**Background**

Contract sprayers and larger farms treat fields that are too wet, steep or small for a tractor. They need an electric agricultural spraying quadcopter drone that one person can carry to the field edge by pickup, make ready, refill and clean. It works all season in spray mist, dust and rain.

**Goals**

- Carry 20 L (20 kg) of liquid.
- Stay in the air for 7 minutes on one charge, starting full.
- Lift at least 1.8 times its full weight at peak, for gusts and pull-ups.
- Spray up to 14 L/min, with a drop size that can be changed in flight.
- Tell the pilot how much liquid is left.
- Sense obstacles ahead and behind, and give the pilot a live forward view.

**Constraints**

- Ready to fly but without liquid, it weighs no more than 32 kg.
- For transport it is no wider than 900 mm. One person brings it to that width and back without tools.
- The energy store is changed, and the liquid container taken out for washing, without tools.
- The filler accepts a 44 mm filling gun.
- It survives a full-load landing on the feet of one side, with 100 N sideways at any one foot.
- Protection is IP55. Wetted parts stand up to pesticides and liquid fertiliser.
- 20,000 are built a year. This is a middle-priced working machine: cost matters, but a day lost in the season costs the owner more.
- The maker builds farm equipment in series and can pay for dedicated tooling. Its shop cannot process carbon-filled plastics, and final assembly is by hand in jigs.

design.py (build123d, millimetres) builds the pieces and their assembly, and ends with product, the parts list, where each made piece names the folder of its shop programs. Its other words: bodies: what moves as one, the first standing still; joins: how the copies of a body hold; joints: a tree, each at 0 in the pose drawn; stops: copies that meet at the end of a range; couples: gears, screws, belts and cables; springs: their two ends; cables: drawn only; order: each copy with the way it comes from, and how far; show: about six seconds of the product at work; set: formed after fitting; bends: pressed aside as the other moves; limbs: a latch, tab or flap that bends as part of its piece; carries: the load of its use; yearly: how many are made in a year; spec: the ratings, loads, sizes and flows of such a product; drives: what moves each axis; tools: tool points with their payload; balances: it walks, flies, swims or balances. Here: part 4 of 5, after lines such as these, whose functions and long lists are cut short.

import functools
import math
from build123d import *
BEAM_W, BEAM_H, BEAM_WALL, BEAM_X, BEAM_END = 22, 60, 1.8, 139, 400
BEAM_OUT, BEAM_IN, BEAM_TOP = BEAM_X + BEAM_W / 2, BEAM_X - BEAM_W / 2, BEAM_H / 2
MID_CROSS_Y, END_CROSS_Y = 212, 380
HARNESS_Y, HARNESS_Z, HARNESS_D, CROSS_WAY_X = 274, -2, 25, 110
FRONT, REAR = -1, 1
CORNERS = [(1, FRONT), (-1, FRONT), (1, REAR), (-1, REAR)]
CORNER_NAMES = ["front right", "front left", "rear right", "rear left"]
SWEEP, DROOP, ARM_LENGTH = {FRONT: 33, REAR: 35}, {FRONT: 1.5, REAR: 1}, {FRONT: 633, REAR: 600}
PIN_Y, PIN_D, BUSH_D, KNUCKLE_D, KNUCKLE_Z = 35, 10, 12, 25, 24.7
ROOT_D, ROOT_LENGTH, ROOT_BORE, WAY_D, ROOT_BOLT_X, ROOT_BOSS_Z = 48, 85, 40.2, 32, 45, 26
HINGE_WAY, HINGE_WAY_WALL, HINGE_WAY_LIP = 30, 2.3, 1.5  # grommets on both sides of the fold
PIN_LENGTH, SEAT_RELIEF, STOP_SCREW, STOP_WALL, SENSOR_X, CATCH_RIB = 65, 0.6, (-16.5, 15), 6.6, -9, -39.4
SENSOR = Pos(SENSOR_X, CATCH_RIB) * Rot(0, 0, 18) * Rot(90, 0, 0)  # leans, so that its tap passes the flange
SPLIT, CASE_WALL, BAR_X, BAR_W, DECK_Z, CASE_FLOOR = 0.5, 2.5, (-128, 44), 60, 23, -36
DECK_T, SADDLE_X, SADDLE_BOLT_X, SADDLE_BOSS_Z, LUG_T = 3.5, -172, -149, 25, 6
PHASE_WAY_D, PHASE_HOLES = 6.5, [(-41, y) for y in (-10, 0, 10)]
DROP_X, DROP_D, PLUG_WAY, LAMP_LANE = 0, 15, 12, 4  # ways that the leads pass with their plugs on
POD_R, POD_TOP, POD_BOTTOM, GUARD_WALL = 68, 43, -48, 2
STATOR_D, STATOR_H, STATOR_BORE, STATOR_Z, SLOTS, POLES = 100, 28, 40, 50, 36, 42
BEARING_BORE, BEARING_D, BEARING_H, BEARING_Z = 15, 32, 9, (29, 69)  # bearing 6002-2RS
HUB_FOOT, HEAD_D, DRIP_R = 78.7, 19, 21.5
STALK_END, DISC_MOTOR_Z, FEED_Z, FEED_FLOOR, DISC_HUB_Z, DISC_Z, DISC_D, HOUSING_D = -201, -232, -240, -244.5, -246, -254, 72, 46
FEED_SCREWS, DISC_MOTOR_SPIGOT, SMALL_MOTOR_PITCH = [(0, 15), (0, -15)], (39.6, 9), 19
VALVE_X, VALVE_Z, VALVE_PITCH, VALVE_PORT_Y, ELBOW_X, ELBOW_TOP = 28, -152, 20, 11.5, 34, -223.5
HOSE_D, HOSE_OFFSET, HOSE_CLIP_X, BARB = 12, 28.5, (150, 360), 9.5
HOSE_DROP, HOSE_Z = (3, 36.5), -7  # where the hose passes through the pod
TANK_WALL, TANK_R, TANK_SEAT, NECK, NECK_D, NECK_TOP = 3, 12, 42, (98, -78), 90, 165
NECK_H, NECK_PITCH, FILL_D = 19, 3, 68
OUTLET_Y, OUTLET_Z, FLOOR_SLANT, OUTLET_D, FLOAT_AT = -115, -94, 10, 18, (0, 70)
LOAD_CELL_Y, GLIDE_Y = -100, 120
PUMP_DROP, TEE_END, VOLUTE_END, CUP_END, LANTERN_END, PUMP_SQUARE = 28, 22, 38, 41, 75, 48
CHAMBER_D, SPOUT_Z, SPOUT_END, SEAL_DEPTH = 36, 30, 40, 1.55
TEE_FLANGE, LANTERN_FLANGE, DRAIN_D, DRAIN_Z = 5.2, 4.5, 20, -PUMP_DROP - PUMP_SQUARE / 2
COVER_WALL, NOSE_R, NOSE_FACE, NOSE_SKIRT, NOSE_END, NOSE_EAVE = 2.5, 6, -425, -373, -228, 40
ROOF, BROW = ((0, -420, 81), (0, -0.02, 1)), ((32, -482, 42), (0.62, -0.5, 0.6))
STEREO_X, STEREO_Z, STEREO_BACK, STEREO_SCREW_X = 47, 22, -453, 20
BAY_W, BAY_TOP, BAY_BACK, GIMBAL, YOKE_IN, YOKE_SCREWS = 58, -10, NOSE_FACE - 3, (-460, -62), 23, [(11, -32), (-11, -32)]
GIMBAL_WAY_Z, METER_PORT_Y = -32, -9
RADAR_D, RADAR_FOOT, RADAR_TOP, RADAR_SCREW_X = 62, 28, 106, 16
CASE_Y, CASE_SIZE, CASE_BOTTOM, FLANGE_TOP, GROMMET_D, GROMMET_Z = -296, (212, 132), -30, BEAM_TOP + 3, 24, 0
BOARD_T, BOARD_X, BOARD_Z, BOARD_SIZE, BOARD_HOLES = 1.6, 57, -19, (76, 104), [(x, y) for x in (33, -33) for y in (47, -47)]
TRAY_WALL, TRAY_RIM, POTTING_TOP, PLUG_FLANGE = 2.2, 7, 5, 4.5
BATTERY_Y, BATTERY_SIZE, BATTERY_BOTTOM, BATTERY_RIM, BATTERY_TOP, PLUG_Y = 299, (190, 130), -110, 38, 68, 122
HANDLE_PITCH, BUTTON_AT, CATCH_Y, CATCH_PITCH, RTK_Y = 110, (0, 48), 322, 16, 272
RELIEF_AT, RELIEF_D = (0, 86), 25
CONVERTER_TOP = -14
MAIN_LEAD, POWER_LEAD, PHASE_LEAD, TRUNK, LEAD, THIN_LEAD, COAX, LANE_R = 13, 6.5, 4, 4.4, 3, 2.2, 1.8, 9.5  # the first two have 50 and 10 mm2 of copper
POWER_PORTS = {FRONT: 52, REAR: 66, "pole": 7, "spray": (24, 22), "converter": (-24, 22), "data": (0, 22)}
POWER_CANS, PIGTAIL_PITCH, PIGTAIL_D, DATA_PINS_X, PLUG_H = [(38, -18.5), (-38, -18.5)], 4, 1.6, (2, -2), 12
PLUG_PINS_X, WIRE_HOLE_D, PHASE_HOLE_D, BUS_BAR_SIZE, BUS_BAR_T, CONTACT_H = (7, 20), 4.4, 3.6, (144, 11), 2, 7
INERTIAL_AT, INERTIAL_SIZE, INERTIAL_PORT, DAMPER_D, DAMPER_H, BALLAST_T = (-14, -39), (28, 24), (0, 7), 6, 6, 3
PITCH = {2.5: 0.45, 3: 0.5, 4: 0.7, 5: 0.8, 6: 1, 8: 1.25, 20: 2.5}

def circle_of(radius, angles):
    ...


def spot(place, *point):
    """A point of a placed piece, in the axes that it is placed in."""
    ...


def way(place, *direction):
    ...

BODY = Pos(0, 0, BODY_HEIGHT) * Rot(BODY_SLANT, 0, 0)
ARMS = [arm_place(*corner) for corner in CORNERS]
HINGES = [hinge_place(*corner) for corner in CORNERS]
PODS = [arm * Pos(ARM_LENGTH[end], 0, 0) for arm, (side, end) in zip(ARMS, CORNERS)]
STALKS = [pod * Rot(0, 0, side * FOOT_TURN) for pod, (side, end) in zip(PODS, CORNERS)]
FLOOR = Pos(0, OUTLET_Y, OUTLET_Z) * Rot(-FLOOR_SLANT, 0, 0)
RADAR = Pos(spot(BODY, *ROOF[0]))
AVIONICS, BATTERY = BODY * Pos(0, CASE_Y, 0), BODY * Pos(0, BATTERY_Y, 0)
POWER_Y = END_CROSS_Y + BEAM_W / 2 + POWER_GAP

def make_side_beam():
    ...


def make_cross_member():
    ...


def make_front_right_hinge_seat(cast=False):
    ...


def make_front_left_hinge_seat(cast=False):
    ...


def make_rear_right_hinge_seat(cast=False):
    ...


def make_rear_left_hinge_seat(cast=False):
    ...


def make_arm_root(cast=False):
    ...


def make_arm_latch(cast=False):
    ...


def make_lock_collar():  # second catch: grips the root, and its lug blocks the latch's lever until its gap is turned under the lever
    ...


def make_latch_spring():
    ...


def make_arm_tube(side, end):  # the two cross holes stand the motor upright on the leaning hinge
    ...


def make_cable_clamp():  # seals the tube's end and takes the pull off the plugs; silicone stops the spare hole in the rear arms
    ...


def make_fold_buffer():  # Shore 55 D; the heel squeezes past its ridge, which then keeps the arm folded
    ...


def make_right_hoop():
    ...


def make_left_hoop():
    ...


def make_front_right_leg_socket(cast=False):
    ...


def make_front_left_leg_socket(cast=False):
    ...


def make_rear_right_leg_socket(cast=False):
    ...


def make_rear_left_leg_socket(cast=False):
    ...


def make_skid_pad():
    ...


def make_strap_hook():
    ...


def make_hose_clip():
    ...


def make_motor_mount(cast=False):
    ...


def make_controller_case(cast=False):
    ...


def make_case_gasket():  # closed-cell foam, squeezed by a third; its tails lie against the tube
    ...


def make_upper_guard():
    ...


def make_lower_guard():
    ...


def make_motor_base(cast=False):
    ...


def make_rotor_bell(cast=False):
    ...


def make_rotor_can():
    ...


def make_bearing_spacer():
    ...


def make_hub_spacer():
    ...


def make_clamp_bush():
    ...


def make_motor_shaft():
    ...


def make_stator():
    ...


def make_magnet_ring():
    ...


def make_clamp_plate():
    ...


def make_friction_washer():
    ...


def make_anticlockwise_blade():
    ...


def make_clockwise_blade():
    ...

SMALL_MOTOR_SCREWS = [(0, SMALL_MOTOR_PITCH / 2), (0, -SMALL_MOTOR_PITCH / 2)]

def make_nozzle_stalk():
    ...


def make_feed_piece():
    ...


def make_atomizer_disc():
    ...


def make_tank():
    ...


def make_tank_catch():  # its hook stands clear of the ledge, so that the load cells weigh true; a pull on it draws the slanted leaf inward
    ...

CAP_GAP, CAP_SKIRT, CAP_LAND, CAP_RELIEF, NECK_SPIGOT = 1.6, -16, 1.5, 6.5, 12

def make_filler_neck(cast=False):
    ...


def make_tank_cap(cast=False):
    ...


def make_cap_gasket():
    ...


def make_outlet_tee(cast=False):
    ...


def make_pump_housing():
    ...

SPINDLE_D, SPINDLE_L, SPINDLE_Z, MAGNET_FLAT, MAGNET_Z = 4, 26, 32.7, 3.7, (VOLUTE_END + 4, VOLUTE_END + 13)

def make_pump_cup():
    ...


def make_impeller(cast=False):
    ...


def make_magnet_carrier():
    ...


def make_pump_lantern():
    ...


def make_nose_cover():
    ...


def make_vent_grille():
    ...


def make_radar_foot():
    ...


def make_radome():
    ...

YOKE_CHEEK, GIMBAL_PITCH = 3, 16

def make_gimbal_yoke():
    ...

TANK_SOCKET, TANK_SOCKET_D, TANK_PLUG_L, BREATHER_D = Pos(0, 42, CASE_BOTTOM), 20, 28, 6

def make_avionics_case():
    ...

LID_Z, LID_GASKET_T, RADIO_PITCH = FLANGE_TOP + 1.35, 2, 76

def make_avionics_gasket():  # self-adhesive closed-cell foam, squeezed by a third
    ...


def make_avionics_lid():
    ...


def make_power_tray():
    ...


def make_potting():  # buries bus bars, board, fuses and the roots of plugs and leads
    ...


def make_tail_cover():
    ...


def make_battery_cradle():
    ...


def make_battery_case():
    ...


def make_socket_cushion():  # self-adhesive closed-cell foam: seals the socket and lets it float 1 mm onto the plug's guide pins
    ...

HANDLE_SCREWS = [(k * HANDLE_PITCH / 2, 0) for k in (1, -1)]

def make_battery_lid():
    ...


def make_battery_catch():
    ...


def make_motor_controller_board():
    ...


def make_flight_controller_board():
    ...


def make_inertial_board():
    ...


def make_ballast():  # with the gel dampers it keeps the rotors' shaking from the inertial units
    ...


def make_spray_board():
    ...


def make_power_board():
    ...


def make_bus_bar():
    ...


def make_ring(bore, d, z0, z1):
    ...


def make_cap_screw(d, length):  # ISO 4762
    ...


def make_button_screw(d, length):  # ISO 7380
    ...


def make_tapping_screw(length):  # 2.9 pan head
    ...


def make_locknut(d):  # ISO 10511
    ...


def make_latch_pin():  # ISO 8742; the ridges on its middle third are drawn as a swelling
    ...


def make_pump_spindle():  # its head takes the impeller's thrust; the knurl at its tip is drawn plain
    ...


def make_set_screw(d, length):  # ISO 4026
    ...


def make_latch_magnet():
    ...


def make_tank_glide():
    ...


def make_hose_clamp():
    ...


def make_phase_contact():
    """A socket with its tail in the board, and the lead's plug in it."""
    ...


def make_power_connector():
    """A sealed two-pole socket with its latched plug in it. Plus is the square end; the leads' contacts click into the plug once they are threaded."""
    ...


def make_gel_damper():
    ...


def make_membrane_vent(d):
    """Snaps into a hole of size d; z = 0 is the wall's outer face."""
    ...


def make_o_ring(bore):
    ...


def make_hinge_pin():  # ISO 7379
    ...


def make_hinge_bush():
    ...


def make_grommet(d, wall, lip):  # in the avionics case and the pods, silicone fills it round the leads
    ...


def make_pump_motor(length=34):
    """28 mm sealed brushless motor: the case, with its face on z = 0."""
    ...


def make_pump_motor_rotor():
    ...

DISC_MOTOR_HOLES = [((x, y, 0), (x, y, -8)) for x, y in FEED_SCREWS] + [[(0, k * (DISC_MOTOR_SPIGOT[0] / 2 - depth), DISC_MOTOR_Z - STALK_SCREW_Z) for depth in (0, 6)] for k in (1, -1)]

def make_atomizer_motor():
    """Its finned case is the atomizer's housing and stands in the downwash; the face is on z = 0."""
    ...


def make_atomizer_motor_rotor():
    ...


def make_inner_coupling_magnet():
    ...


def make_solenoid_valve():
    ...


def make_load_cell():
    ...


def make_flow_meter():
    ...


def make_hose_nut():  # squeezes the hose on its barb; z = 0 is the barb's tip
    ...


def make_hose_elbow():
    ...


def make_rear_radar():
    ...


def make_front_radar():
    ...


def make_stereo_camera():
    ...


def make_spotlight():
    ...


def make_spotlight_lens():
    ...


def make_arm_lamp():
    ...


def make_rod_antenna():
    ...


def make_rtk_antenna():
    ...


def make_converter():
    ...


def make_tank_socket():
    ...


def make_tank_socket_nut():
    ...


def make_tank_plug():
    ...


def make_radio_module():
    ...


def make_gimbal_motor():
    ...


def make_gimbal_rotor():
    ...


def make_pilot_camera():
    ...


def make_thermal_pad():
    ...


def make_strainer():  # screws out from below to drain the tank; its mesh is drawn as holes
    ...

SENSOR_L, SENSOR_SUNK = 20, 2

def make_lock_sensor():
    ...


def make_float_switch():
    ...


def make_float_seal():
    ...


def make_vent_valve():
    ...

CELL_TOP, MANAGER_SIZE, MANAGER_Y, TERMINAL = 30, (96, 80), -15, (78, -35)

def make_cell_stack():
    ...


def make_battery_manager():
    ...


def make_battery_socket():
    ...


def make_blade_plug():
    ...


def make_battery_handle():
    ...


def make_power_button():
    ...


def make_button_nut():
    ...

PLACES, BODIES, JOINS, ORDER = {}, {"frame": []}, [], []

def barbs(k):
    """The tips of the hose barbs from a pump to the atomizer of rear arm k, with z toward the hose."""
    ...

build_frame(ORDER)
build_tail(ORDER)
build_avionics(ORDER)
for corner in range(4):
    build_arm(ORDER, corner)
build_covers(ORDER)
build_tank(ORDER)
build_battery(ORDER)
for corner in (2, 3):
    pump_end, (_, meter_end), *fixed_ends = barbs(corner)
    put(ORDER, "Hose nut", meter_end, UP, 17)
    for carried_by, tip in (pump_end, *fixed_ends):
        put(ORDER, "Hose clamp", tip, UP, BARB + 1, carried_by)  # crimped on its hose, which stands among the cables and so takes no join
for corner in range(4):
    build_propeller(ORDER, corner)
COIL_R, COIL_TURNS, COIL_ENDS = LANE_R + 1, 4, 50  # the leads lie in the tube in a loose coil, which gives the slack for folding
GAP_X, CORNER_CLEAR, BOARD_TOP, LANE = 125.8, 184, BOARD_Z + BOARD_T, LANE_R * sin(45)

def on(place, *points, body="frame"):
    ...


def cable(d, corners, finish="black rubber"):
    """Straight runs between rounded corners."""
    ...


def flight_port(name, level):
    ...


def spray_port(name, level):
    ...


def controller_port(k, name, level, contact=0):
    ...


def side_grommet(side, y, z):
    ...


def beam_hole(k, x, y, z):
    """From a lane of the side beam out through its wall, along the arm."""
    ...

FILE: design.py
def along_arm(k, phase):
    """Through the hinge and the tube."""
    arm, length = CORNER_NAMES[k] + " arm", ARM_LENGTH[CORNERS[k][1]] + SADDLE_BOLT_X - ROOT_BOLT_X - COIL_ENDS
    steps, corners = 4 * COIL_TURNS, []
    for n in range(1, steps):
        turn = ARMS[k] * Pos(ROOT_BOLT_X + COIL_ENDS / 2 + n * length / steps, 0, 0) * Rot(phase + 90 * n, 0, 0)
        corners.append((arm, spot(turn, 0, COIL_R, 0), way(turn, length, 0, 2 * math.pi * COIL_R * COIL_TURNS).normalized()))
    lane, along = circle_of(LANE_R, [phase])[0], way(ARMS[k], 1, 0, 0)
    return [("frame", spot(ARMS[k], -8, *lane), along), (arm, spot(ARMS[k], ROOT_BOLT_X, *lane), along), *corners, (arm, spot(PODS[k], SADDLE_BOLT_X, *lane), along)]


def beside_tank(side, z):
    """From a side grommet back through the cross member, into the gap between beam and tank."""
    x = CROSS_WAY_X + 5
    return side_grommet(side, 6, z) + on(BODY, (side * x, 6 - HARNESS_Y, z), (side * x, -MID_CROSS_Y + 9, z), (side * GAP_X, -CORNER_CLEAR, z))


def wire_arm(k):
    """Every lead lies in the pod in a loop, so that it is plugged in with the controller case hanging a hand's width below."""
    (side, end), name, pod = CORNERS[k], CORNER_NAMES[k], PODS[k]
    arm, x = name + " arm", side * POWER_PORTS[end]
    for up, port, finish in ((1, "plus", "red rubber"), (-1, "minus", "black rubber")):
        z = up * POWER_PORTS["pole"]
        if end == FRONT:
            lane, bow = side * (BEAM_X + 5), BEAM_END + 43.5
            start = on(BODY, (x, POWER_Y + BOARD_T + PLUG_H, z), (x, bow, z), (lane, bow, z), (lane, -MID_CROSS_Y, z)) + beam_hole(k, BEAM_X - 2, 0, 3.5 * up - 2)
        else:
            lane, bow = side * CROSS_WAY_X, BEAM_END + 37
            start = on(BODY, (x, POWER_Y + BOARD_T + PLUG_H, z), (x, bow, z), (lane, bow, z), (lane, END_CROSS_Y - 20, z), (side * (CROSS_WAY_X - 6), HARNESS_Y - 2, 3.5 * up - 2)) + beam_hole(k, BEAM_OUT - 4, 0, 3.5 * up - 2)
        loop = on(pod, (-128, up * LANE, LANE), (-100, up * 22.5, 10.5 + 3.5 * up), (-50, up * 22.5, 10.5 + 3.5 * up), (-50, -up * 22.5, 4.5 + 3.5 * up), (-86, -up * 22.5, LANE), body=arm)
        cable(POWER_LEAD, start + along_arm(k, 90 - 45 * up) + loop + controller_port(k, port, LANE, PLUG_H)[::-1], finish)
    for port, (x, y) in zip("UVW", PHASE_HOLES):
        cable(PHASE_LEAD, controller_port(k, port, -6, CONTACT_H) + on(pod, (20 + y, 21, -6), (20 + y, -21, 4), (x, y, 4), (x, y, STATOR_Z - 4.5), body=arm))
    if end == FRONT:
        bus = flight_port(name + " bus", -2) + side_grommet(side, -4, -2) + beam_hole(k, BEAM_OUT - 4, 6, -2)
        lock = flight_port(name + " lock", 6) + side_grommet(side, -1, 6) + beam_hole(k, BEAM_OUT - 4, 3, 6)
    else:
        bus, lock = (flight_port(f"{name} {port}", z) + side_grommet(side, 0, z) + on(BODY, (side * (BEAM_X - 5), -HARNESS_Y, z)) + beam_hole(k, BEAM_X - 5, -6, z) for port, z in (("bus", -2), ("lock", 2)))
    cable(LEAD, bus + along_arm(k, -45) + on(pod, (-128, LANE, -LANE), (-112, 19, -7), (-42, 23, -7), (-28, 21, 11), body=arm) + controller_port(k, "bus", 11)[::-1])
    cable(THIN_LEAD, lock + on(HINGES[k] * SENSOR, (0, 0, -SENSOR_L - 8), (0, 0, -SENSOR_L - SENSOR_SUNK)))
    cable(THIN_LEAD, controller_port(k, "lamp", -14) + on(pod, (2, 2.5, -14), (2, 2.5, -43), (-35, LAMP_LANE, -38), (SADDLE_BOLT_X + 15.5, LAMP_LANE, -37.5), body=arm))
    if end == FRONT:
        top, bow, x = LID_Z + 11, -BEAM_END - 2, side * (CROSS_WAY_X + 3)
        cable(COAX, on(BODY, (side * 24, CASE_Y - 25, top), (side * 24, CASE_Y - 40, top), (x, -END_CROSS_Y, top - 6), (x, bow, top - 6), (x, bow, -7), (x, -HARNESS_Y - 3, -7))
              + beam_hole(k, BEAM_OUT - 4, 5, -7) + along_arm(k, -135) + on(pod, (-128, -LANE, -LANE), (-112, -19, -7), (-45, -23, -7), (-20, -23, 10), (-1, -1, 10), (-1, -1, POD_BOTTOM), body=arm))
    else:
        stalk, window = STALKS[k], VALVE_Z + 34
        cable(TRUNK, controller_port(k, "atomizer", 13) + on(pod, (-2.5, 11, 13), (-2.5, 11, -9), (-2.5, 0, -25), (-2.5, 0, STALK_END + DISC_MOTOR_SPIGOT[1]), body=arm))
        cable(THIN_LEAD, controller_port(k, "valve", -12) + on(pod, (2, -2.5, -12), (2, -2.5, -60), body=arm)
              + on(stalk, (0, 0, -100), (0, 0, window), (0, side * 24, window), (VALVE_X, side * 24, window - 8), (VALVE_X, side * 24, VALVE_Z + 8.5), body=arm))


def wire_body():
    def from_tail(port, lane, y):
        """From the potting through a side beam into the avionics case."""
        (x, z), bow = POWER_PORTS[port], BEAM_END + 49
        return on(BODY, (x, POWER_Y + POTTING_TOP, -z), (x, bow, -z), (lane, bow, 0), (lane, BEAM_END, -13), (lane, -MID_CROSS_Y, -13), (lane, y - HARNESS_Y, -6), (math.copysign(100, lane), y - HARNESS_Y, -6))

    cable(TRUNK, from_tail("spray", BEAM_X - 5, 0) + spray_port("supply", 2)[::-1])
    cable(LEAD, from_tail("converter", 5 - BEAM_X, 2) + on(AVIONICS, (-80, 20, 22), (8, 5, 22), (8, 5, CONVERTER_TOP)))
    cable(THIN_LEAD, from_tail("data", 2 - BEAM_X, -2) + flight_port("battery", 2)[::-1])
    x, y = INERTIAL_AT[0] + INERTIAL_PORT[0] - BOARD_X, INERTIAL_AT[1] + INERTIAL_PORT[1]
    cable(1.2, flight_port("inertial", 10) + on(AVIONICS, (x, y, 10), (x, y, BOARD_TOP + DAMPER_H + BALLAST_T + BOARD_T)))
    cable(TRUNK, flight_port("supply", 12) + on(AVIONICS, (-8, 5, 12), (-8, 5, CONVERTER_TOP)))
    cable(LEAD, flight_port("spray", 17) + spray_port("bus", 17)[::-1])

    def forward(port, x, z):
        return flight_port(port, z + 8) + on(BODY, (x, CASE_Y - 52, z), (x, -BEAM_END - 5, z))

    top = LID_Z + 11
    cable(LEAD, forward("radio", 0, 6.5) + on(BODY, (0, -BEAM_END - 5, top), (0, CASE_Y - 25, top)))
    cable(LEAD, forward("front radar", 0, 3)[:-1] + on(BODY, (0, ROOF[0][1], 3), (0, ROOF[0][1], ROOF[0][2] + 6)) + on(RADAR, (0, 0, RADAR_FOOT - 6)))
    cable(LEAD, forward("stereo", 0, -0.5) + on(BODY, (0, -425, -0.5), (0, -435, STEREO_Z), (0, STEREO_BACK + 8, STEREO_Z)))
    cable(THIN_LEAD, forward("gimbal", 2, -5) + on(BODY, (2, -412, GIMBAL_WAY_Z), (2, -437, GIMBAL_WAY_Z), (YOKE_IN - 6, GIMBAL[0], GIMBAL_WAY_Z - 4), (YOKE_IN - 6, GIMBAL[0], GIMBAL[1] + 13)))
    cable(COAX, forward("camera", -2, -5) + on(BODY, (-2, -412, GIMBAL_WAY_Z), (-2, -436, GIMBAL_WAY_Z)) + on(BODY, (-8, -436, GIMBAL[1]), (-8, GIMBAL[0] + 15, GIMBAL[1]), body="camera"))
    for side, hand in ((1, "right"), (-1, "left")):
        x, z = side * BEAM_X, -9
        cable(THIN_LEAD, flight_port(hand + " lamp", 10) + side_grommet(side, -7, 2) + on(BODY, (x, -HARNESS_Y - 7, 2), (x, -END_CROSS_Y, z), (x, -BEAM_END - COVER_WALL, z)))
        lane, bow = side * (CROSS_WAY_X + 6), -BEAM_END - 2
        cable(COAX, on(BODY, (side * 16, CASE_Y - 25, top), (side * 16, CASE_Y - 45, top), (lane, -END_CROSS_Y - 8, top - 6), (lane, bow, top - 6), (lane, bow, 5), (lane, 3 - HARNESS_Y, 5),
                       (x, 3 - HARNESS_Y, 5), (x, RTK_Y, 7), (x, RTK_Y, FLANGE_TOP - 16)))
        cable(THIN_LEAD, spray_port(hand + " cell", 12) + beside_tank(side, 5) + on(BODY, (side * GAP_X, -175, 5), (side * GAP_X, -152, 35), (side * 132, -138, 37), (side * 132, LOAD_CELL_Y - 22, 37)))
    cable(THIN_LEAD, spray_port("rear cell", 8) + beside_tank(1, 2) + on(BODY, (GAP_X, 140, 2), (GAP_X, 175, 36), (GAP_X, MID_CROSS_Y - 7, 36), (22, MID_CROSS_Y - 7, 37)))
    cable(LEAD, spray_port("flow meter", 4) + beside_tank(1, -2) + on(BODY, (GAP_X, 140, -2), (GAP_X, 185, -59), (GAP_X, MID_CROSS_Y + 4, -59), (24, MID_CROSS_Y + 4, -59)))
    x = -CROSS_WAY_X - 5
    cable(LEAD, flight_port("rear radar", 4) + beside_tank(-1, -2) + on(BODY, (-GAP_X, CORNER_CLEAR - 2, -2), (x, MID_CROSS_Y - 11, -2), (x, 232, -2), (x, 262, -45), (x, END_CROSS_Y - 5, -45), (-20, END_CROSS_Y - 5, -45)))

    def under_tank(d, port, x):
        """Lays the lead to the tank's socket, and gives its way on from the plug."""
        cable(d, spray_port(port, 0) + on(AVIONICS * TANK_SOCKET, (x, 0, -CASE_BOTTOM), (x, 0, 9)))
        return on(AVIONICS * TANK_SOCKET, (x, 0, -TANK_PLUG_L), (x, 0, -TANK_PLUG_L - 22)) + on(BODY, (x, -195, -78))

    cable(THIN_LEAD, under_tank(THIN_LEAD, "float", 0) + on(BODY * FLOOR, (-24, -30, -2), (-24, 28, -2), (-6, 52, -22), (*FLOAT_AT, -22), (*FLOAT_AT, -10)))
    for side, hand in ((1, "right"), (-1, "left")):
        x = side * (LANTERN_END + 26)
        cable(LEAD, under_tank(LEAD, hand + " pump", 4 * side) + on(BODY * FLOOR, (x, -35, -PUMP_DROP), (x, -14, -PUMP_DROP)))


def wire_battery():
    (x, y), z, wall, back = TERMINAL, CELL_TOP + 15, MANAGER_SIZE[0] / 2, MANAGER_SIZE[1] / 2 + MANAGER_Y
    for side, finish in ((1, "red rubber"), (-1, "black rubber")):
        cable(MAIN_LEAD, on(BATTERY, (side * (x - 2), y, z), (side * wall, y, z)), finish)
        cable(MAIN_LEAD, on(BATTERY, (side * 20, back, z + 7), (side * 20, PLUG_Y - 14, z + 7)), finish)
    cable(THIN_LEAD, on(BATTERY, (9, back, z + 4), (9, PLUG_Y - 14, z + 4)))  # CAN
    cable(LEAD, on(BATTERY, (-66, 0, CELL_TOP), (-66, 0, z), (-wall, 0, z)))  # balancing taps and thermistors
    cable(THIN_LEAD, on(BATTERY, (*BUTTON_AT, BATTERY_TOP - 14), (*BUTTON_AT, z - 3), (0, back, z - 3)))


def lay_hoses(k):
    """12 x 8 hoses, pushed over their barbs."""
    side, arm = CORNERS[k][0], CORNER_NAMES[k] + " arm"
    x, y = HOSE_DROP[0], side * HOSE_DROP[1]
    pump, meter_in, meter_out, valve_in, valve_out, elbow = (on(tip, (0, 0, -BARB), (0, 0, -BARB / 2), (0, 0, straight), body=body) for (body, tip), straight in zip(barbs(k), (30, 54, 152, 35, 11, 11)))
    cable(HOSE_D, pump + on(BODY * FLOOR, (side * 25, 150, -10)) + meter_in[::-1])
    cable(HOSE_D, meter_out + on(ARMS[k], (0, -side * PIN_Y, -58))
          + on(ARMS[k], (80, side * HOSE_OFFSET, -32), (122, side * HOSE_OFFSET, 0), (HOSE_CLIP_X[1] + 18, side * HOSE_OFFSET, 0), body=arm)
          + on(PODS[k], (-182, side * 41.5, HOSE_Z), (-122, side * 41.5, HOSE_Z), (-85, y, HOSE_Z), (x, y, HOSE_Z), (x, y, -60), body=arm) + valve_in[::-1])
    cable(HOSE_D, valve_out + elbow[::-1])


wire_body()
wire_battery()
for corner in range(4):
    wire_arm(corner)
for corner in (2, 3):
    lay_hoses(corner)


def placed(name, piece):
    return [place * piece for place in PLACES[name]]


if __name__ == "__main__":
    assembly = Compound(children=[
        *placed("Side beam", make_side_beam()),  # Side beam
        *placed("Cross member", make_cross_member()),  # Cross member
        *placed("Front right hinge seat", make_front_right_hinge_seat()),  # Front right hinge seat
        *placed("Front left hinge seat", make_front_left_hinge_seat()),  # Front left hinge seat
        *placed("Rear right hinge seat", make_rear_right_hinge_seat()),  # Rear right hinge seat
        *placed("Rear left hinge seat", make_rear_left_hinge_seat()),  # Rear left hinge seat
        *placed("Arm root", make_arm_root()),  # Arm root
        *placed("Arm latch", make_arm_latch()),  # Arm latch
        *placed("Lock collar", make_lock_collar()),  # Lock collar
        *placed("Latch spring", make_latch_spring()),  # Latch spring
        *placed("Fold buffer", make_fold_buffer()),  # Fold buffer
        *placed("Cable clamp", make_cable_clamp()),  # Cable clamp
        *placed("Right hoop", make_right_hoop()),  # Right hoop
        *placed("Left hoop", make_left_hoop()),  # Left hoop
        *placed("Front right leg socket", make_front_right_leg_socket()),  # Front right leg socket
        *placed("Front left leg socket", make_front_left_leg_socket()),  # Front left leg socket
        *placed("Rear right leg socket", make_rear_right_leg_socket()),  # Rear right leg socket
        *placed("Rear left leg socket", make_rear_left_leg_socket()),  # Rear left leg socket
        *placed("Skid pad", make_skid_pad()),  # Skid pad
        *placed("Strap hook", make_strap_hook()),  # Strap hook
        *placed("Hose clip", make_hose_clip()),  # Hose clip
        *placed("Motor mount", make_motor_mount()),  # Motor mount
        *placed("Controller case", make_controller_case()),  # Controller case
        *placed("Case gasket", make_case_gasket()),  # Case gasket
        *placed("Upper guard", make_upper_guard()),  # Upper guard
        *placed("Lower guard", make_lower_guard()),  # Lower guard
        *placed("Motor base", make_motor_base()),  # Motor base
        *placed("Rotor bell", make_rotor_bell()),  # Rotor bell
        *placed("Rotor can", make_rotor_can()),  # Rotor can
        *placed("Bearing spacer", make_bearing_spacer()),  # Bearing spacer
        *placed("Hub spacer", make_hub_spacer()),  # Hub spacer
        *placed("Motor shaft", make_motor_shaft()),  # Motor shaft
        *placed("Clamp plate", make_clamp_plate()),  # Clamp plate
        *placed("Clamp bush", make_clamp_bush()),  # Clamp bush
        *placed("Friction washer", make_friction_washer()),  # Friction washer
        *placed("Anticlockwise blade", make_anticlockwise_blade()),  # Anticlockwise blade
        *placed("Clockwise blade", make_clockwise_blade()),  # Clockwise blade
        *placed("Nozzle stalk", make_nozzle_stalk()),  # Nozzle stalk
        *placed("Feed piece", make_feed_piece()),  # Feed piece
        *placed("Atomizer disc", make_atomizer_disc()),  # Atomizer disc
        *placed("Tank", make_tank()),  # Tank
        *placed("Tank catch", make_tank_catch()),  # Tank catch
        *placed("Filler neck", make_filler_neck()),  # Filler neck
        *placed("Tank cap", make_tank_cap()),  # Tank cap
        *placed("Cap gasket", make_cap_gasket()),  # Cap gasket
        *placed("Outlet tee", make_outlet_tee()),  # Outlet tee
        *placed("Pump housing", make_pump_housing()),  # Pump housing
        *placed("Pump cup", make_pump_cup()),  # Pump cup
        *placed("Impeller", make_impeller()),  # Impeller
        *placed("Magnet carrier", make_magnet_carrier()),  # Magnet carrier
        *placed("Pump lantern", make_pump_lantern()),  # Pump lantern
        *placed("Nose cover", make_nose_cover()),  # Nose cover
        *placed("Vent grille", make_vent_grille()),  # Vent grille
        *placed("Radar foot", make_radar_foot()),  # Radar foot
        *placed("Radome", make_radome()),  # Radome
        *placed("Gimbal yoke", make_gimbal_yoke()),  # Gimbal yoke
        *placed("Avionics case", make_avionics_case()),  # Avionics case
        *placed("Avionics gasket", make_avionics_gasket()),  # Avionics gasket
        *placed("Avionics lid", make_avionics_lid()),  # Avionics lid
        *placed("Ballast", make_ballast()),  # Ballast
        *placed("Bus bar", make_bus_bar()),  # Bus bar
        *placed("Power tray", make_power_tray()),  # Power tray
        *placed("Tail cover", make_tail_cover()),  # Tail cover
        *placed("Battery cradle", make_battery_cradle()),  # Battery cradle
        *placed("Battery case", make_battery_case()),  # Battery case
        *placed("Socket cushion", make_socket_cushion()),  # Socket cushion
        *placed("Battery lid", make_battery_lid()),  # Battery lid
        *placed("Battery catch", make_battery_catch()),  # Battery catch
        *placed("Motor controller board", make_motor_controller_board()),  # Motor controller board
        *placed("Flight controller board", make_flight_controller_board()),  # Flight controller board
        *placed("Inertial board", make_inertial_board()),  # Inertial board
        *placed("Spray board", make_spray_board()),  # Spray board
        *placed("Power board", make_power_board()),  # Power board
        *placed("Inlet O-ring", make_o_ring(OUTLET_D)),  # Inlet O-ring
        *placed("Pump O-ring", make_o_ring(CHAMBER_D)),  # Pump O-ring
        *placed("Drain O-ring", make_o_ring(DRAIN_D)),  # Drain O-ring
        *placed("Latch magnet", make_latch_magnet()),  # Latch magnet
        *placed("Latch pin", make_latch_pin()),  # Latch pin
        *placed("Pump spindle", make_pump_spindle()),  # Pump spindle
        *placed("Tank glide", make_tank_glide()),  # Tank glide
        *placed("Hose clamp", make_hose_clamp()),  # Hose clamp
        *placed("Sealing washer", make_ring(5.1, 10, 0, 1)),  # Sealing washer
        *placed("Power connector", make_power_connector()),  # Power connector
        *placed("Phase contact", make_phase_contact()),  # Phase contact
        *placed("Hinge pin", make_hinge_pin()),  # Hinge pin
        *placed("Hinge bush", make_hinge_bush()),  # Hinge bush
        *placed("Shaft washer", make_ring(6.4, 18, 0, 1.6)),  # Shaft washer
        *placed("Preload wave washer", make_ring(15.3, 20.4, BEARING_Z[1] + BEARING_H, HUB_FOOT)),  # Preload wave washer
        *placed("Blade wave spring", make_ring(17, 28, 0, 0.6)),  # Blade wave spring
        *placed("Arm lock sensor, thread lock", make_lock_sensor()),  # Arm lock sensor, thread lock
        *placed("Voltage converter", make_converter()),  # Voltage converter
        *placed("Tank socket", make_tank_socket()),  # Tank socket
        *placed("Tank socket nut", make_tank_socket_nut()),  # Tank socket nut
        *placed("Tank plug", make_tank_plug()),  # Tank plug
        *placed("Case grommet", make_grommet(GROMMET_D, COVER_WALL, 1.5)),  # Case grommet
        *placed("Beam grommet", make_grommet(HARNESS_D, BEAM_WALL, 0.9)),  # Beam grommet
        *placed("Hinge grommet", make_grommet(HINGE_WAY, HINGE_WAY_WALL, HINGE_WAY_LIP)),  # Hinge grommet
        *placed("Phase lead grommet", make_grommet(PHASE_WAY_D, DECK_T, 1.25)),  # Phase lead grommet
        *placed("Pod grommet", make_grommet(DROP_D, CASE_WALL, 1.2)),  # Pod grommet
        *placed("Front right arm tube", make_arm_tube(1, FRONT)),  # Front right arm tube
        *placed("Front left arm tube", make_arm_tube(-1, FRONT)),  # Front left arm tube
        *placed("Rear right arm tube", make_arm_tube(1, REAR)),  # Rear right arm tube
        *placed("Rear left arm tube", make_arm_tube(-1, REAR)),  # Rear left arm tube
        *placed("Motor stator", make_stator()),  # Motor stator
        *placed("Motor magnet ring", make_magnet_ring()),  # Motor magnet ring
        *placed("Thermal pad", make_thermal_pad()),  # Thermal pad
        *placed("Potting", make_potting()),  # Potting
        *placed("Gel damper", make_gel_damper()),  # Gel damper
        *placed("Red arm lamp", make_arm_lamp()),  # Red arm lamp
        *placed("Green arm lamp", make_arm_lamp()),  # Green arm lamp
        *placed("Rod antenna", make_rod_antenna()),  # Rod antenna
        *placed("RTK antenna", make_rtk_antenna()),  # RTK antenna
        *placed("Radio and RTK module", make_radio_module()),  # Radio and RTK module
        *placed("Atomizer motor", make_atomizer_motor()),  # Atomizer motor
        *placed("Atomizer motor rotor", make_atomizer_motor_rotor()),  # Atomizer motor rotor
        *placed("Pump motor", make_pump_motor()),  # Pump motor
        *placed("Pump motor rotor", make_pump_motor_rotor()),  # Pump motor rotor
        *placed("Inner coupling magnet", make_inner_coupling_magnet()),  # Inner coupling magnet
        *placed("Outer coupling magnet", make_ring(25.4, 31.9, *MAGNET_Z)),  # Outer coupling magnet
        *placed("Solenoid valve", make_solenoid_valve()),  # Solenoid valve
        *placed("Hose elbow", make_hose_elbow()),  # Hose elbow
        *placed("Flow meter", make_flow_meter()),  # Flow meter
        *placed("Hose nut", make_hose_nut()),  # Hose nut
        *placed("Strainer", make_strainer()),  # Strainer
        *placed("Float switch", make_float_switch()),  # Float switch
        *placed("Float switch seal", make_float_seal()),  # Float switch seal
        *placed("Vent valve", make_vent_valve()),  # Vent valve
        *placed("Barometer vent", make_membrane_vent(BREATHER_D)),  # Barometer vent
        *placed("Battery vent", make_membrane_vent(RELIEF_D)),  # Battery vent
        *placed("Load cell", make_load_cell()),  # Load cell
        *placed("Front radar", make_front_radar()),  # Front radar
        *placed("Rear radar", make_rear_radar()),  # Rear radar
        *placed("Stereo camera", make_stereo_camera()),  # Stereo camera
        *placed("Spotlight", make_spotlight()),  # Spotlight
        *placed("Spotlight lens", make_spotlight_lens()),  # Spotlight lens
        *placed("Gimbal motor", make_gimbal_motor()),  # Gimbal motor
        *placed("Gimbal motor rotor", make_gimbal_rotor()),  # Gimbal motor rotor
        *placed("Pilot camera", make_pilot_camera()),  # Pilot camera
        *placed("Battery cell stack", make_cell_stack()),  # Battery cell stack
        *placed("Battery protection module", make_battery_manager()),  # Battery protection module
        *placed("Battery socket", make_battery_socket()),  # Battery socket
        *placed("Blade plug", make_blade_plug()),  # Blade plug
        *placed("Battery handle", make_battery_handle()),  # Battery handle
        *placed("Power button", make_power_button()),  # Power button
        *placed("Button nut", make_button_nut()),  # Button nut
        *placed("Frame bolt, thread lock", make_button_screw(6, 40)),  # Frame bolt, thread lock
        *placed("Tail screw, nylon patch", make_cap_screw(6, 70)),  # Tail screw, nylon patch
        *placed("Handle screw, nylon patch", make_cap_screw(5, 12)),  # Handle screw, nylon patch
        *placed("Nose screw, nylon patch", make_button_screw(6, 16)),  # Nose screw, nylon patch
        *placed("Shaft screw, thread lock", make_button_screw(6, 12)),  # Shaft screw, thread lock
        *placed("Blade bolt", make_button_screw(8, 40)),  # Blade bolt
        *placed("Screw M5x12, thread lock", make_cap_screw(5, 12)),  # Screw M5x12, thread lock
        *placed("Screw M5x16, thread lock", make_cap_screw(5, 16)),  # Screw M5x16, thread lock
        *placed("Screw M5x20, thread lock", make_cap_screw(5, 20)),  # Screw M5x20, thread lock
        *placed("Screw M5x30, thread lock", make_cap_screw(5, 30)),  # Screw M5x30, thread lock
        *placed("Screw M4x10, nylon patch", make_button_screw(4, 10)),  # Screw M4x10, nylon patch
        *placed("Screw M4x12, nylon patch", make_button_screw(4, 12)),  # Screw M4x12, nylon patch
        *placed("Screw M4x16, nylon patch", make_button_screw(4, 16)),  # Screw M4x16, nylon patch
        *placed("Screw M4x20, nylon patch", make_button_screw(4, 20)),  # Screw M4x20, nylon patch
        *placed("Leg bolt", make_cap_screw(4, 40)),  # Leg bolt
        *placed("Tube bolt", make_cap_screw(4, 60)),  # Tube bolt
        *placed("Root screw, thread lock", make_cap_screw(4, 8)),  # Root screw, thread lock
        *placed("Screw M3x8, nylon patch", make_button_screw(3, 8)),  # Screw M3x8, nylon patch
        *placed("Screw M3x12, nylon patch", make_button_screw(3, 12)),  # Screw M3x12, nylon patch
        *placed("Screw M3x20, nylon patch", make_button_screw(3, 20)),  # Screw M3x20, nylon patch
        *placed("Pump screw", make_cap_screw(3, 35)),  # Pump screw
        *placed("Gimbal screw, nylon patch", make_cap_screw(2.5, 6)),  # Gimbal screw, nylon patch
        *placed("Tapping screw", make_tapping_screw(9.5)),  # Tapping screw
        *placed("Tapping screw, long", make_tapping_screw(16)),  # Tapping screw, long
        *placed("Set screw, nylon patch", make_set_screw(3, 4)),  # Set screw, nylon patch
        *placed("Stop screw, thread lock", make_set_screw(6, 8)),  # Stop screw, thread lock
        *placed("Locknut M3", make_locknut(3)),  # Locknut M3
        *placed("Locknut M4", make_locknut(4)),  # Locknut M4
        *placed("Locknut M6", make_locknut(6)),  # Locknut M6
        *placed("Locknut M8", make_locknut(8)),  # Locknut M8
        *placed("Washer M6", make_ring(6.4, 12, 0, 1.6)),  # Washer M6
        *placed("Washer M8", make_ring(8.4, 16, 0, 1.6)),  # Washer M8
        *placed("Washer M5", make_ring(5.3, 10, 0, 1)),  # Washer M5
        *placed("Motor bearing outer ring", make_ring(20.5, BEARING_D, 0, BEARING_H)),  # Motor bearing outer ring
        *placed("Motor bearing inner ring", make_ring(BEARING_BORE, 20.4, 0, BEARING_H)),  # Motor bearing inner ring
    ])


def thread(d, start, end, male=False, pitch=None):
    return {"male": male, "d": d, "pitch": pitch or PITCH[d], "from": list(start), "to": list(end)}


BLACK_PAINT, UNIT_BLACK, BLACK_PLASTIC = "#1f2123 paint", "#2a2b2d paint", "#1f2123 plastic"
POD_PAINT, POD_PLASTIC, NOSE_GREY = "#4d4a47 paint", "#4d4a47 plastic", "#b4b6b2 plastic"
STAINLESS = {"material": "stainless steel 316", "finish": "stainless steel"}
LIFT_MOTOR = "frameless brushless outrunner motor, stator 100 x 28, 59 rpm/V, 52 V 4600 W, sensorless"
DISC_MOTOR = "sealed brushless motor 46 mm with finned case and built-in driver, 52 V 400 W, 14000 rpm"
PUMP_MOTOR = "sealed brushless motor 28 mm with built-in driver, 52 V 70 W, 9000 rpm"
GIMBAL_MOTOR = "brushless gimbal motor 26 mm with magnetic encoder and driver, 12 V 3 W"
COUPLING = "six-pole magnetic coupling 0.2 N m, inner ring sealed in PP"
SPOTLIGHT = "sealed twin LED spotlight 12 V 6 W"
TANK_CONNECTOR = "sealed eight-pole circular connector M20 with screw collar, 60 V 5 A"
FLOW_METER = "two-channel electromagnetic flow meter 12 V 1 W, inlets with hand nuts for 12 x 8 hose"
SMALL_MOTOR_THREADS = [thread(3, (x, y, 0), (x, y, -6)) for x, y in SMALL_MOTOR_SCREWS]
ROTOR_AXES = [name + " rotor" for name in CORNER_NAMES]
SPRAY_AXES = ["right pump", "left pump", "rear right atomizer", "rear left atomizer"]

product = {
    "name": "Folding agricultural spraying quadcopter drone, 20 L",
    "yearly": 20000,
    "pieces": {
        "Side beam": {"folder": "side_beam", "material": "aluminium 6063-T6", "finish": BLACK_PAINT},
        "Cross member": {"folder": "cross_member", "material": "aluminium 6063-T6", "finish": BLACK_PAINT},
        "Front right hinge seat": {"folder": "front_right_hinge_seat", "material": "aluminium A380", "finish": BLACK_PAINT},
        "Front left hinge seat": {"folder": "front_left_hinge_seat", "material": "aluminium A380", "finish": BLACK_PAINT},
        "Rear right hinge seat": {"folder": "rear_right_hinge_seat", "material": "aluminium A380", "finish": BLACK_PAINT},
        "Rear left hinge seat": {"folder": "rear_left_hinge_seat", "material": "aluminium A380", "finish": BLACK_PAINT},
        "Arm root": {"folder": "arm_root", "material": "aluminium A380", "finish": POD_PAINT},
        "Arm latch": {"folder": "arm_latch", "material": "aluminium A380", "finish": POD_PAINT},
        "Lock collar": {"folder": "lock_collar", "material": "TPU", "finish": POD_PLASTIC},
        "Latch spring": {"folder": "latch_spring", "material": "stainless steel 304", "finish": "stainless steel"},
        "Fold buffer": {"folder": "fold_buffer", "material": "TPU", "finish": BLACK_PLASTIC},
        "Cable clamp": {"folder": "cable_clamp", "material": "rubber EPDM", "finish": "black rubber"},
        "Right hoop": {"folder": "right_hoop", "material": "aluminium 6061-T6", "finish": BLACK_PAINT},
        "Left hoop": {"folder": "left_hoop", "material": "aluminium 6061-T6", "finish": BLACK_PAINT},
        "Front right leg socket": {"folder": "front_right_leg_socket", "material": "aluminium A380", "finish": BLACK_PAINT},
        "Front left leg socket": {"folder": "front_left_leg_socket", "material": "aluminium A380", "finish": BLACK_PAINT},
        "Rear right leg socket": {"folder": "rear_right_leg_socket", "material": "aluminium A380", "finish": BLACK_PAINT},
        "Rear left leg socket": {"folder": "rear_left_leg_socket", "material": "aluminium A380", "finish": BLACK_PAINT},
        "Skid pad": {"folder": "skid_pad", "material": "rubber EPDM", "finish": "black rubber"},
        "Strap hook": {"folder": "strap_hook", "material": "TPU", "finish": BLACK_PLASTIC},
        "Hose clip": {"folder": "hose_clip", "material": "TPU", "finish": BLACK_PLASTIC},
        "Motor mount": {"folder": "motor_mount", "material": "aluminium A380", "finish": POD_PAINT},
        "Controller case": {"folder": "controller_case", "material": "aluminium A380", "finish": POD_PAINT},
        "Case gasket": {"folder": "case_gasket", "material": "foam", "finish": "black rubber"},
        "Upper guard": {"folder": "upper_guard", "material": "PA6-GF30", "finish": POD_PLASTIC},
        "Lower guard": {"folder": "lower_guard", "material": "PA6-GF30", "finish": POD_PLASTIC},
        "Motor base": {"folder": "motor_base", "material": "aluminium A380", "finish": "aluminium"},
        "Rotor bell": {"folder": "rotor_bell", "material": "aluminium A380", "finish": BLACK_PAINT},
        "Rotor can": {"folder": "rotor_can", "material": "mild steel S235", "finish": "#6b6660 paint"},
        "Bearing spacer": {"folder": "bearing_spacer", "material": "aluminium 6061-T6", "finish": "aluminium"},
        "Hub spacer": {"folder": "hub_spacer", "material": "aluminium 6061-T6", "finish": "aluminium"},
        "Motor shaft": {"folder": "motor_shaft", "material": "stainless steel 420", "finish": "stainless steel"},
        "Clamp plate": {"folder": "clamp_plate", "material": "aluminium 6061-T6", "finish": "anodised aluminium"},
        "Clamp bush": {"folder": "clamp_bush", "material": "stainless steel 303", "finish": "stainless steel"},
        "Friction washer": {"folder": "friction_washer", "material": "acetal (POM)", "finish": BLACK_PLASTIC},
        "Anticlockwise blade": {"folder": "anticlockwise_blade", "material": "PA6-GF30", "finish": BLACK_PLASTIC},
        "Clockwise blade": {"folder": "clockwise_blade", "material": "PA6-GF30", "finish": BLACK_PLASTIC},
        "Nozzle stalk": {"folder": "nozzle_stalk", "material": "PA6-GF30", "finish": POD_PLASTIC},
        "Feed piece": {"folder": "feed_piece", "material": "PP-GF30", "finish": BLACK_PLASTIC},
        "Atomizer disc": {"folder": "atomizer_disc", "material": "PBT-GF30", "finish": "#9a9a96 plastic"},
        "Tank": {"folder": "tank", "material": "HDPE", "finish": "#eeeeea plastic"},
        "Tank catch": {"folder": "tank_catch", "material": "PA6", "finish": BLACK_PLASTIC},
        "Filler neck": {"folder": "filler_neck", "material": "HDPE", "finish": "#eeeeea plastic", "threads": [thread(NECK_D, (0, 0, 0), (0, 0, CAP_SKIRT), True, NECK_PITCH)]},
        "Tank cap": {"folder": "tank_cap", "material": "PP", "finish": POD_PLASTIC, "threads": [thread(NECK_D, (0, 0, CAP_SKIRT), (0, 0, CAP_GAP - CAP_RELIEF), pitch=NECK_PITCH)]},
        "Cap gasket": {"folder": "cap_gasket", "material": "rubber FKM", "finish": "black rubber"},
        "Outlet tee": {"folder": "outlet_tee", "material": "HDPE", "finish": BLACK_PLASTIC},
        "Pump housing": {"folder": "pump_housing", "material": "PP-GF30", "finish": BLACK_PLASTIC},

        "Pump cup": {"folder": "pump_cup", "material": "PP-GF30", "finish": BLACK_PLASTIC},
        "Impeller": {"folder": "impeller", "material": "PPS-GF40", "finish": BLACK_PLASTIC, "set": True},
        "Magnet carrier": {"folder": "magnet_carrier", "material": "free-cutting steel 11SMnPb30", "finish": "zinc steel"},
        "Pump lantern": {"folder": "pump_lantern", "material": "PP-GF30", "finish": BLACK_PLASTIC},
        "Nose cover": {"folder": "nose_cover", "material": "ASA", "finish": NOSE_GREY},
        "Vent grille": {"folder": "vent_grille", "material": "ASA", "finish": BLACK_PLASTIC},
        "Radar foot": {"folder": "radar_foot", "material": "ASA", "finish": "#8f9092 plastic"},
        "Radome": {"folder": "radome", "material": "ASA", "finish": "#cfcdc6 plastic"},
        "Gimbal yoke": {"folder": "gimbal_yoke", "material": "PA6-GF30", "finish": BLACK_PLASTIC},
        "Avionics case": {"folder": "avionics_case", "material": "PA6-GF30 V0", "finish": BLACK_PLASTIC},
        "Avionics gasket": {"folder": "avionics_gasket", "material": "foam", "finish": "black rubber"},
        "Avionics lid": {"folder": "avionics_lid", "material": "PA6-GF30 V0", "finish": BLACK_PLASTIC},
        "Ballast": {"folder": "ballast", "material": "stainless steel 304", "finish": "stainless steel"},
        "Bus bar": {"folder": "bus_bar", "material": "copper", "finish": "tin"},
        "Power tray": {"folder": "power_tray", "material": "PBT-GF30 V0", "finish": BLACK_PLASTIC},
        "Tail cover": {"folder": "tail_cover", "material": "PC V0", "finish": NOSE_GREY},
        "Battery cradle": {"folder": "battery_cradle", "material": "PA6-GF30", "finish": BLACK_PLASTIC},
        "Battery case": {"folder": "battery_case", "material": "PC V0", "finish": "#55585c plastic"},
        "Socket cushion": {"folder": "socket_cushion", "material": "foam", "finish": "black rubber"},
        "Battery lid": {"folder": "battery_lid", "material": "PC V0", "finish": "#8f9092 plastic"},
        "Battery catch": {"folder": "battery_catch", "material": "PA6", "finish": BLACK_PLASTIC},
        "Motor controller board": {"folder": "motor_controller_board", "material": "FR4", "finish": "green"},
        "Flight controller board": {"folder": "flight_controller_board", "material": "FR4", "finish": "green"},
        "Inertial board": {"folder": "inertial_board", "material": "FR4", "finish": "green"},
        "Spray board": {"folder": "spray_board", "material": "FR4", "finish": "green"},
        "Power board": {"folder": "power_board", "material": "FR4", "finish": "green"},
        "Inlet O-ring": {"bought": "ORING 18x2", "finish": "black rubber", "material": "rubber FKM"},
        "Pump O-ring": {"bought": "ORING 36x2", "finish": "black rubber", "material": "rubber FKM"},
        "Drain O-ring": {"bought": "ORING 20x2", "finish": "black rubber", "material": "rubber FKM"},
        "Latch magnet": {"bought": "MAGNET 4x2", "finish": "nickel", "material": "NdFeB magnet"},
        "Latch pin": {"bought": "centre-grooved pin ISO 8742, 6 x 24", "finish": "stainless steel", "material": "stainless steel 303", "grams": 5.3},
        "Pump spindle": {"bought": "headed pin with knurled tip, 4 x 26", "finish": "stainless steel", "material": "stainless steel 316", "grams": 3},
        "Tank glide": {"bought": "screw-in glide 14 mm with M3 stud", "finish": BLACK_PLASTIC, "material": "acetal (POM)", "grams": 0.8, "threads": [thread(3, (0, 0, 0), (0, 0, -6), True)]},
        "Hose clamp": {"bought": "ear clamp for 12 mm hose", "finish": "stainless steel", "material": "stainless steel 304", "grams": 1.4},
        "Sealing washer": {"bought": "bonded sealing washer 5.1 x 10 x 1", "finish": "stainless steel", "material": "stainless steel 316", "grams": 0.4},
        "Power connector": {"bought": "sealed, keyed and latching two-pole power connector 100 A, for a board", "finish": "#d9a520 plastic", "material": "PBT-GF30 V0", "grams": 9},
        "Phase contact": {"bought": "pluggable high-current contact 70 A, 100 A peak, for a board", "finish": "brass", "material": "brass C360", "grams": 1.6},
        "Hinge pin": {"bought": "shoulder screw ISO 7379 10 x 65, M8, class 12.9, zinc flake coated", "finish": "zinc steel", "material": "alloy steel 42CrMo4", "grams": 54, "threads": [thread(8, (0, 0, -PIN_LENGTH), (0, 0, -PIN_LENGTH - 13), True)]},
        "Hinge bush": {"bought": "flanged bronze-backed PTFE plain bearing 10 x 12 x 12", "finish": "bronze", "material": "phosphor bronze", "grams": 4.7},
        "Shaft washer": {"bought": "large washer ISO 7093, 6.4 x 18 x 1.6", "finish": "stainless steel", "material": "stainless steel 304", "grams": 3},
        "Preload wave washer": {"bought": "wave spring washer 15.3 x 20.4, 1.6 high when free", "finish": "stainless steel", "material": "stainless spring steel 301", "grams": 1},
        "Blade wave spring": {"bought": "wave spring washer 17 x 28, 1.3 high when free", "finish": "stainless steel", "material": "stainless spring steel 301", "grams": 1},
        "Arm lock sensor, thread lock": {"bought": "Hall-effect proximity sensor M4 x 20 with slotted face, 12 V, on at 30 mT and off at 20 mT", "finish": "stainless steel", "material": "stainless steel 304", "grams": 1.6, "threads": [thread(4, (0, 0, 0), (0, 0, -SENSOR_L), True)]},
        "Voltage converter": {"bought": "potted step-down converter with fuse, 36 to 75 V in, 12 V 5 A out", "finish": "aluminium", "material": "aluminium 6061-T6", "grams": 60},
        "Tank socket": {"bought": TANK_CONNECTOR, "finish": BLACK_PLASTIC, "material": "PBT-GF30", "grams": 12, "threads": [thread(TANK_SOCKET_D, (0, 0, a), (0, 0, b), True, 1) for a, b in ((0, 9), (-3, -12))]},
        "Tank socket nut": {"bought": "panel nut M20 x 1", "finish": BLACK_PLASTIC, "material": "PBT-GF30", "grams": 1.2, "threads": [thread(TANK_SOCKET_D, (0, 0, COVER_WALL), (0, 0, COVER_WALL + 4), pitch=1)]},
        "Tank plug": {"bought": TANK_CONNECTOR, "finish": BLACK_PLASTIC, "material": "PBT-GF30", "grams": 10, "threads": [thread(TANK_SOCKET_D, (0, 0, -4), (0, 0, -12), pitch=1)]},
        "Case grommet": {"bought": "cable grommet for a 24 mm hole", "finish": "black rubber", "material": "rubber EPDM", "grams": 1.2},
        "Beam grommet": {"bought": "cable grommet for a 25 mm hole", "finish": "black rubber", "material": "rubber EPDM", "grams": 0.5},
        "Hinge grommet": {"bought": "cable grommet for a 30 mm hole", "finish": "black rubber", "material": "rubber EPDM", "grams": 1.4},
        "Phase lead grommet": {"bought": "cable grommet for a 6.5 mm hole", "finish": "black rubber", "material": "rubber EPDM", "grams": 0.2},
        "Pod grommet": {"bought": "cable grommet for a 15 mm hole", "finish": "black rubber", "material": "rubber EPDM", "grams": 0.5},
        "Front right arm tube": {"bought": "roll-wrapped carbon fibre tube 40 x 2, 500 long, drilled right-handed", "finish": "#1d1f22 plastic", "material": "carbon fibre", "grams": 186},
        "Front left arm tube": {"bought": "roll-wrapped carbon fibre tube 40 x 2, 500 long, drilled left-handed", "finish": "#1d1f22 plastic", "material": "carbon fibre", "grams": 186},
        "Rear right arm tube": {"bought": "roll-wrapped carbon fibre tube 40 x 2, 467 long, drilled right-handed", "finish": "#1d1f22 plastic", "material": "carbon fibre", "grams": 174},
        "Rear left arm tube": {"bought": "roll-wrapped carbon fibre tube 40 x 2, 467 long, drilled left-handed", "finish": "#1d1f22 plastic", "material": "carbon fibre", "grams": 174},
        "Motor stator": {"bought": LIFT_MOTOR, "finish": "copper", "material": "electrical steel M270-35A", "grams": 960},
        "Motor magnet ring": {"bought": LIFT_MOTOR, "finish": "nickel", "material": "NdFeB magnet", "grams": 125},
        "Thermal pad": {"bought": "thermal pad, silicone 5 W/mK, formed in place from two-part liquid gap filler", "finish": "#7d8fa8 plastic", "material": "silicone", "grams": 20},
        "Potting": {"bought": "two-part polyurethane potting resin, Shore A 70, V0", "finish": "black rubber", "material": "TPU", "grams": 70},
        "Gel damper": {"bought": "self-adhesive silicone gel damper 6 x 6", "finish": "#7d8fa8 plastic", "material": "silicone", "grams": 0.2},
        "Red arm lamp": {"bought": "sealed LED position lamp, red, 12 V 1 W", "finish": "#5a3a38 plastic", "material": "PC", "grams": 18},
        "Green arm lamp": {"bought": "sealed LED position lamp, green, 12 V 1 W", "finish": "#38503f plastic", "material": "PC", "grams": 18},
        "Rod antenna": {"bought": "flange-mount rod antenna 2.4 and 5.8 GHz", "finish": POD_PLASTIC, "material": "ASA", "grams": 14},
        "RTK antenna": {"bought": "helical GNSS antenna with M6 stud", "finish": NOSE_GREY, "material": "ASA", "grams": 22, "threads": [thread(6, (0, 0, 0), (0, 0, -16), True)]},
        "Radio and RTK module": {"bought": "sealed radio link and RTK receiver module 12 V 6 W", "finish": BLACK_PLASTIC, "material": "PC", "grams": 70},
        "Atomizer motor": {"bought": DISC_MOTOR, "finish": POD_PAINT, "material": "aluminium 6061-T6", "grams": 135, "threads": [thread(3, *ends) for ends in DISC_MOTOR_HOLES]},
        "Atomizer motor rotor": {"bought": DISC_MOTOR, "finish": "stainless steel", "material": "stainless steel 316", "grams": 85, "threads": [thread(4, (0, 0, DISC_MOTOR_Z - DISC_Z - 2), (0, 0, DISC_MOTOR_Z - DISC_Z + 5.5), True)]},
        "Pump motor": {"bought": PUMP_MOTOR, "finish": UNIT_BLACK, "material": "aluminium 6061-T6", "grams": 55, "threads": SMALL_MOTOR_THREADS},
        "Pump motor rotor": {"bought": PUMP_MOTOR, "finish": "stainless steel", "material": "stainless steel 316", "grams": 35},
        "Inner coupling magnet": {"bought": COUPLING, "finish": BLACK_PLASTIC, "material": "NdFeB magnet", "grams": 14},
        "Outer coupling magnet": {"bought": COUPLING, "finish": "nickel", "material": "NdFeB magnet", "grams": 20},
        "Solenoid valve": {"bought": "2/2 solenoid valve 12 V 4 W, FKM seat, for 8 mm hose", "finish": BLACK_PLASTIC, "material": "PP-GF30", "grams": 55, "threads": [thread(3, (0, 1.5, z), (0, 7.5, z)) for z in (VALVE_PITCH / 2, -VALVE_PITCH / 2)]},
        "Hose elbow": {"bought": "push-in elbow fitting 8 mm with hose barb", "finish": BLACK_PLASTIC, "material": "PP", "grams": 5},
        "Flow meter": {"bought": FLOW_METER, "finish": BLACK_PLASTIC, "material": "PP-GF30", "grams": 130, "threads": [thread(14, (x, METER_PORT_Y, -62), (x, METER_PORT_Y, -68), True, 1) for x in (13, -13)]},
        "Hose nut": {"bought": "knurled cap nut M14 x 1 for 12 mm hose", "finish": BLACK_PLASTIC, "material": "PP", "grams": 1.5, "threads": [thread(14, (0, 0, -15.5), (0, 0, -7), pitch=1)]},
        "Strainer": {"bought": "screw-in strainer plug M20", "finish": BLACK_PLASTIC, "material": "PP", "grams": 7, "threads": [thread(DRAIN_D, (0, 0, 0), (0, 0, 13), True)]},
        "Float switch": {"bought": "reed float switch with push-in seal for a 22 mm hole", "finish": "white plastic", "material": "PP", "grams": 12},
        "Float switch seal": {"bought": "reed float switch with push-in seal for a 22 mm hole", "finish": "black rubber", "material": "rubber FKM", "grams": 1.5},
        "Vent valve": {"bought": "snap-in breather valve for a 6 mm hole", "finish": "black rubber", "material": "rubber FKM", "grams": 2},
        "Barometer vent": {"bought": "snap-in breather with PTFE membrane, for a 6 mm hole", "finish": BLACK_PLASTIC, "material": "silicone", "grams": 0.5},
        "Battery vent": {"bought": "snap-in breather with a membrane that bursts at 0.1 bar, for a 25 mm hole", "finish": BLACK_PLASTIC, "material": "PP", "grams": 3},
        "Load cell": {"bought": "platform load cell 300 N with overload stop and amplifier, 12 V", "finish": "aluminium", "material": "aluminium 6061-T6", "grams": 32},
        "Front radar": {"bought": "24 GHz phased-array radar module 12 V 10 W", "finish": BLACK_PLASTIC, "material": "PC", "grams": 210},
        "Rear radar": {"bought": "sealed 24 GHz rear and terrain radar 12 V 5 W", "finish": NOSE_GREY, "material": "ASA", "grams": 240},
        "Stereo camera": {"bought": "sealed stereo camera module, 94 mm base, 12 V 3 W", "finish": BLACK_PLASTIC, "material": "PC", "grams": 55},
        "Spotlight": {"bought": SPOTLIGHT, "finish": UNIT_BLACK, "material": "aluminium 6061-T6", "grams": 75},
        "Spotlight lens": {"bought": SPOTLIGHT, "finish": "#f4f1e4 plastic", "material": "PC", "grams": 5},
        "Gimbal motor": {"bought": GIMBAL_MOTOR, "finish": UNIT_BLACK, "material": "aluminium 6061-T6", "grams": 16, "threads": [thread(2.5, (x, 0, 0), (x, 0, 4)) for x in (GIMBAL_PITCH / 2, -GIMBAL_PITCH / 2)]},
        "Gimbal motor rotor": {"bought": GIMBAL_MOTOR, "finish": UNIT_BLACK, "material": "aluminium 6061-T6", "grams": 10, "threads": [thread(5, (0, 0, 13), (0, 0, 18), True)]},
        "Pilot camera": {"bought": "sealed FPV camera 12 V 2 W", "finish": BLACK_PLASTIC, "material": "PC", "grams": 32, "threads": [thread(5, (0, 0, 13), (0, 0, 19.5))]},
        "Battery cell stack": {"bought": "lithium polymer battery, 14 pouch cells, 52.22 V 15.5 Ah", "finish": "aluminium", "material": "pouch cells", "grams": 5450},
        "Battery protection module": {"bought": "potted 14S 400 A protection module with main switch, fuse, balancer, thermistors, charge gauge and CAN", "finish": BLACK_PLASTIC, "material": "PBT-GF30 V0", "grams": 330},
        "Battery socket": {"bought": "four-blade power socket 60 V 400 A with two signal contacts", "finish": BLACK_PLASTIC, "material": "PBT-GF30 V0", "grams": 80},
        "Blade plug": {"bought": "four-blade power plug 60 V 400 A with two signal contacts, guide pins and flange, right-angle, for a board", "finish": BLACK_PLASTIC, "material": "PBT-GF30 V0", "grams": 120},
        "Battery handle": {"bought": "bridge handle 110 mm, M5", "finish": BLACK_PLASTIC, "material": "PA6-GF30", "grams": 32, "threads": [thread(5, (x, y, 0), (x, y, 11)) for x, y in HANDLE_SCREWS]},
        "Power button": {"bought": "sealed push button switch M12 with a ring of charge lights", "finish": "stainless steel", "material": "stainless steel 304", "grams": 9, "threads": [thread(12, (0, 0, 0), (0, 0, -14), True, 1)]},
        "Button nut": {"bought": "panel nut M12 x 1", "finish": "stainless steel", "material": "stainless steel 304", "grams": 2, "threads": [thread(12, (0, 0, -COVER_WALL), (0, 0, -COVER_WALL - 2.5), pitch=1)]},
        "Frame bolt, thread lock": {"bought": "ISO7380 M6x40", **STAINLESS},
        "Tail screw, nylon patch": {"bought": "ISO4762 M6x70", **STAINLESS},
        "Handle screw, nylon patch": {"bought": "ISO4762 M5x12", **STAINLESS},
        "Nose screw, nylon patch": {"bought": "ISO7380 M6x16", **STAINLESS},
        "Shaft screw, thread lock": {"bought": "ISO7380 M6x12", **STAINLESS},
        "Blade bolt": {"bought": "ISO7380 M8x40", **STAINLESS},
        "Screw M5x12, thread lock": {"bought": "ISO4762 M5x12", **STAINLESS},
        "Screw M5x16, thread lock": {"bought": "ISO4762 M5x16", **STAINLESS},
        "Screw M5x20, thread lock": {"bought": "ISO4762 M5x20", **STAINLESS},
        "Screw M5x30, thread lock": {"bought": "ISO4762 M5x30", **STAINLESS},
        "Screw M4x10, nylon patch": {"bought": "ISO7380 M4x10", **STAINLESS},
        "Screw M4x12, nylon patch": {"bought": "ISO7380 M4x12", **STAINLESS},
        "Screw M4x16, nylon patch": {"bought": "ISO7380 M4x16", **STAINLESS},
        "Screw M4x20, nylon patch": {"bought": "ISO7380 M4x20", **STAINLESS},
        "Leg bolt": {"bought": "ISO4762 M4x40", **STAINLESS},
        "Tube bolt": {"bought": "ISO4762 M4x60", **STAINLESS},
        "Root screw, thread lock": {"bought": "ISO4762 M4x8", **STAINLESS},
        "Screw M3x8, nylon patch": {"bought": "ISO7380 M3x8", **STAINLESS},
        "Screw M3x12, nylon patch": {"bought": "ISO7380 M3x12", **STAINLESS},
        "Screw M3x20, nylon patch": {"bought": "ISO7380 M3x20", **STAINLESS},
        "Pump screw": {"bought": "ISO4762 M3x35", **STAINLESS},
        "Gimbal screw, nylon patch": {"bought": "ISO4762 M2.5x6", **STAINLESS},
        "Tapping screw": {"bought": "TAPPING 2.9x9.5", **STAINLESS},
        "Tapping screw, long": {"bought": "TAPPING 2.9x16", **STAINLESS},
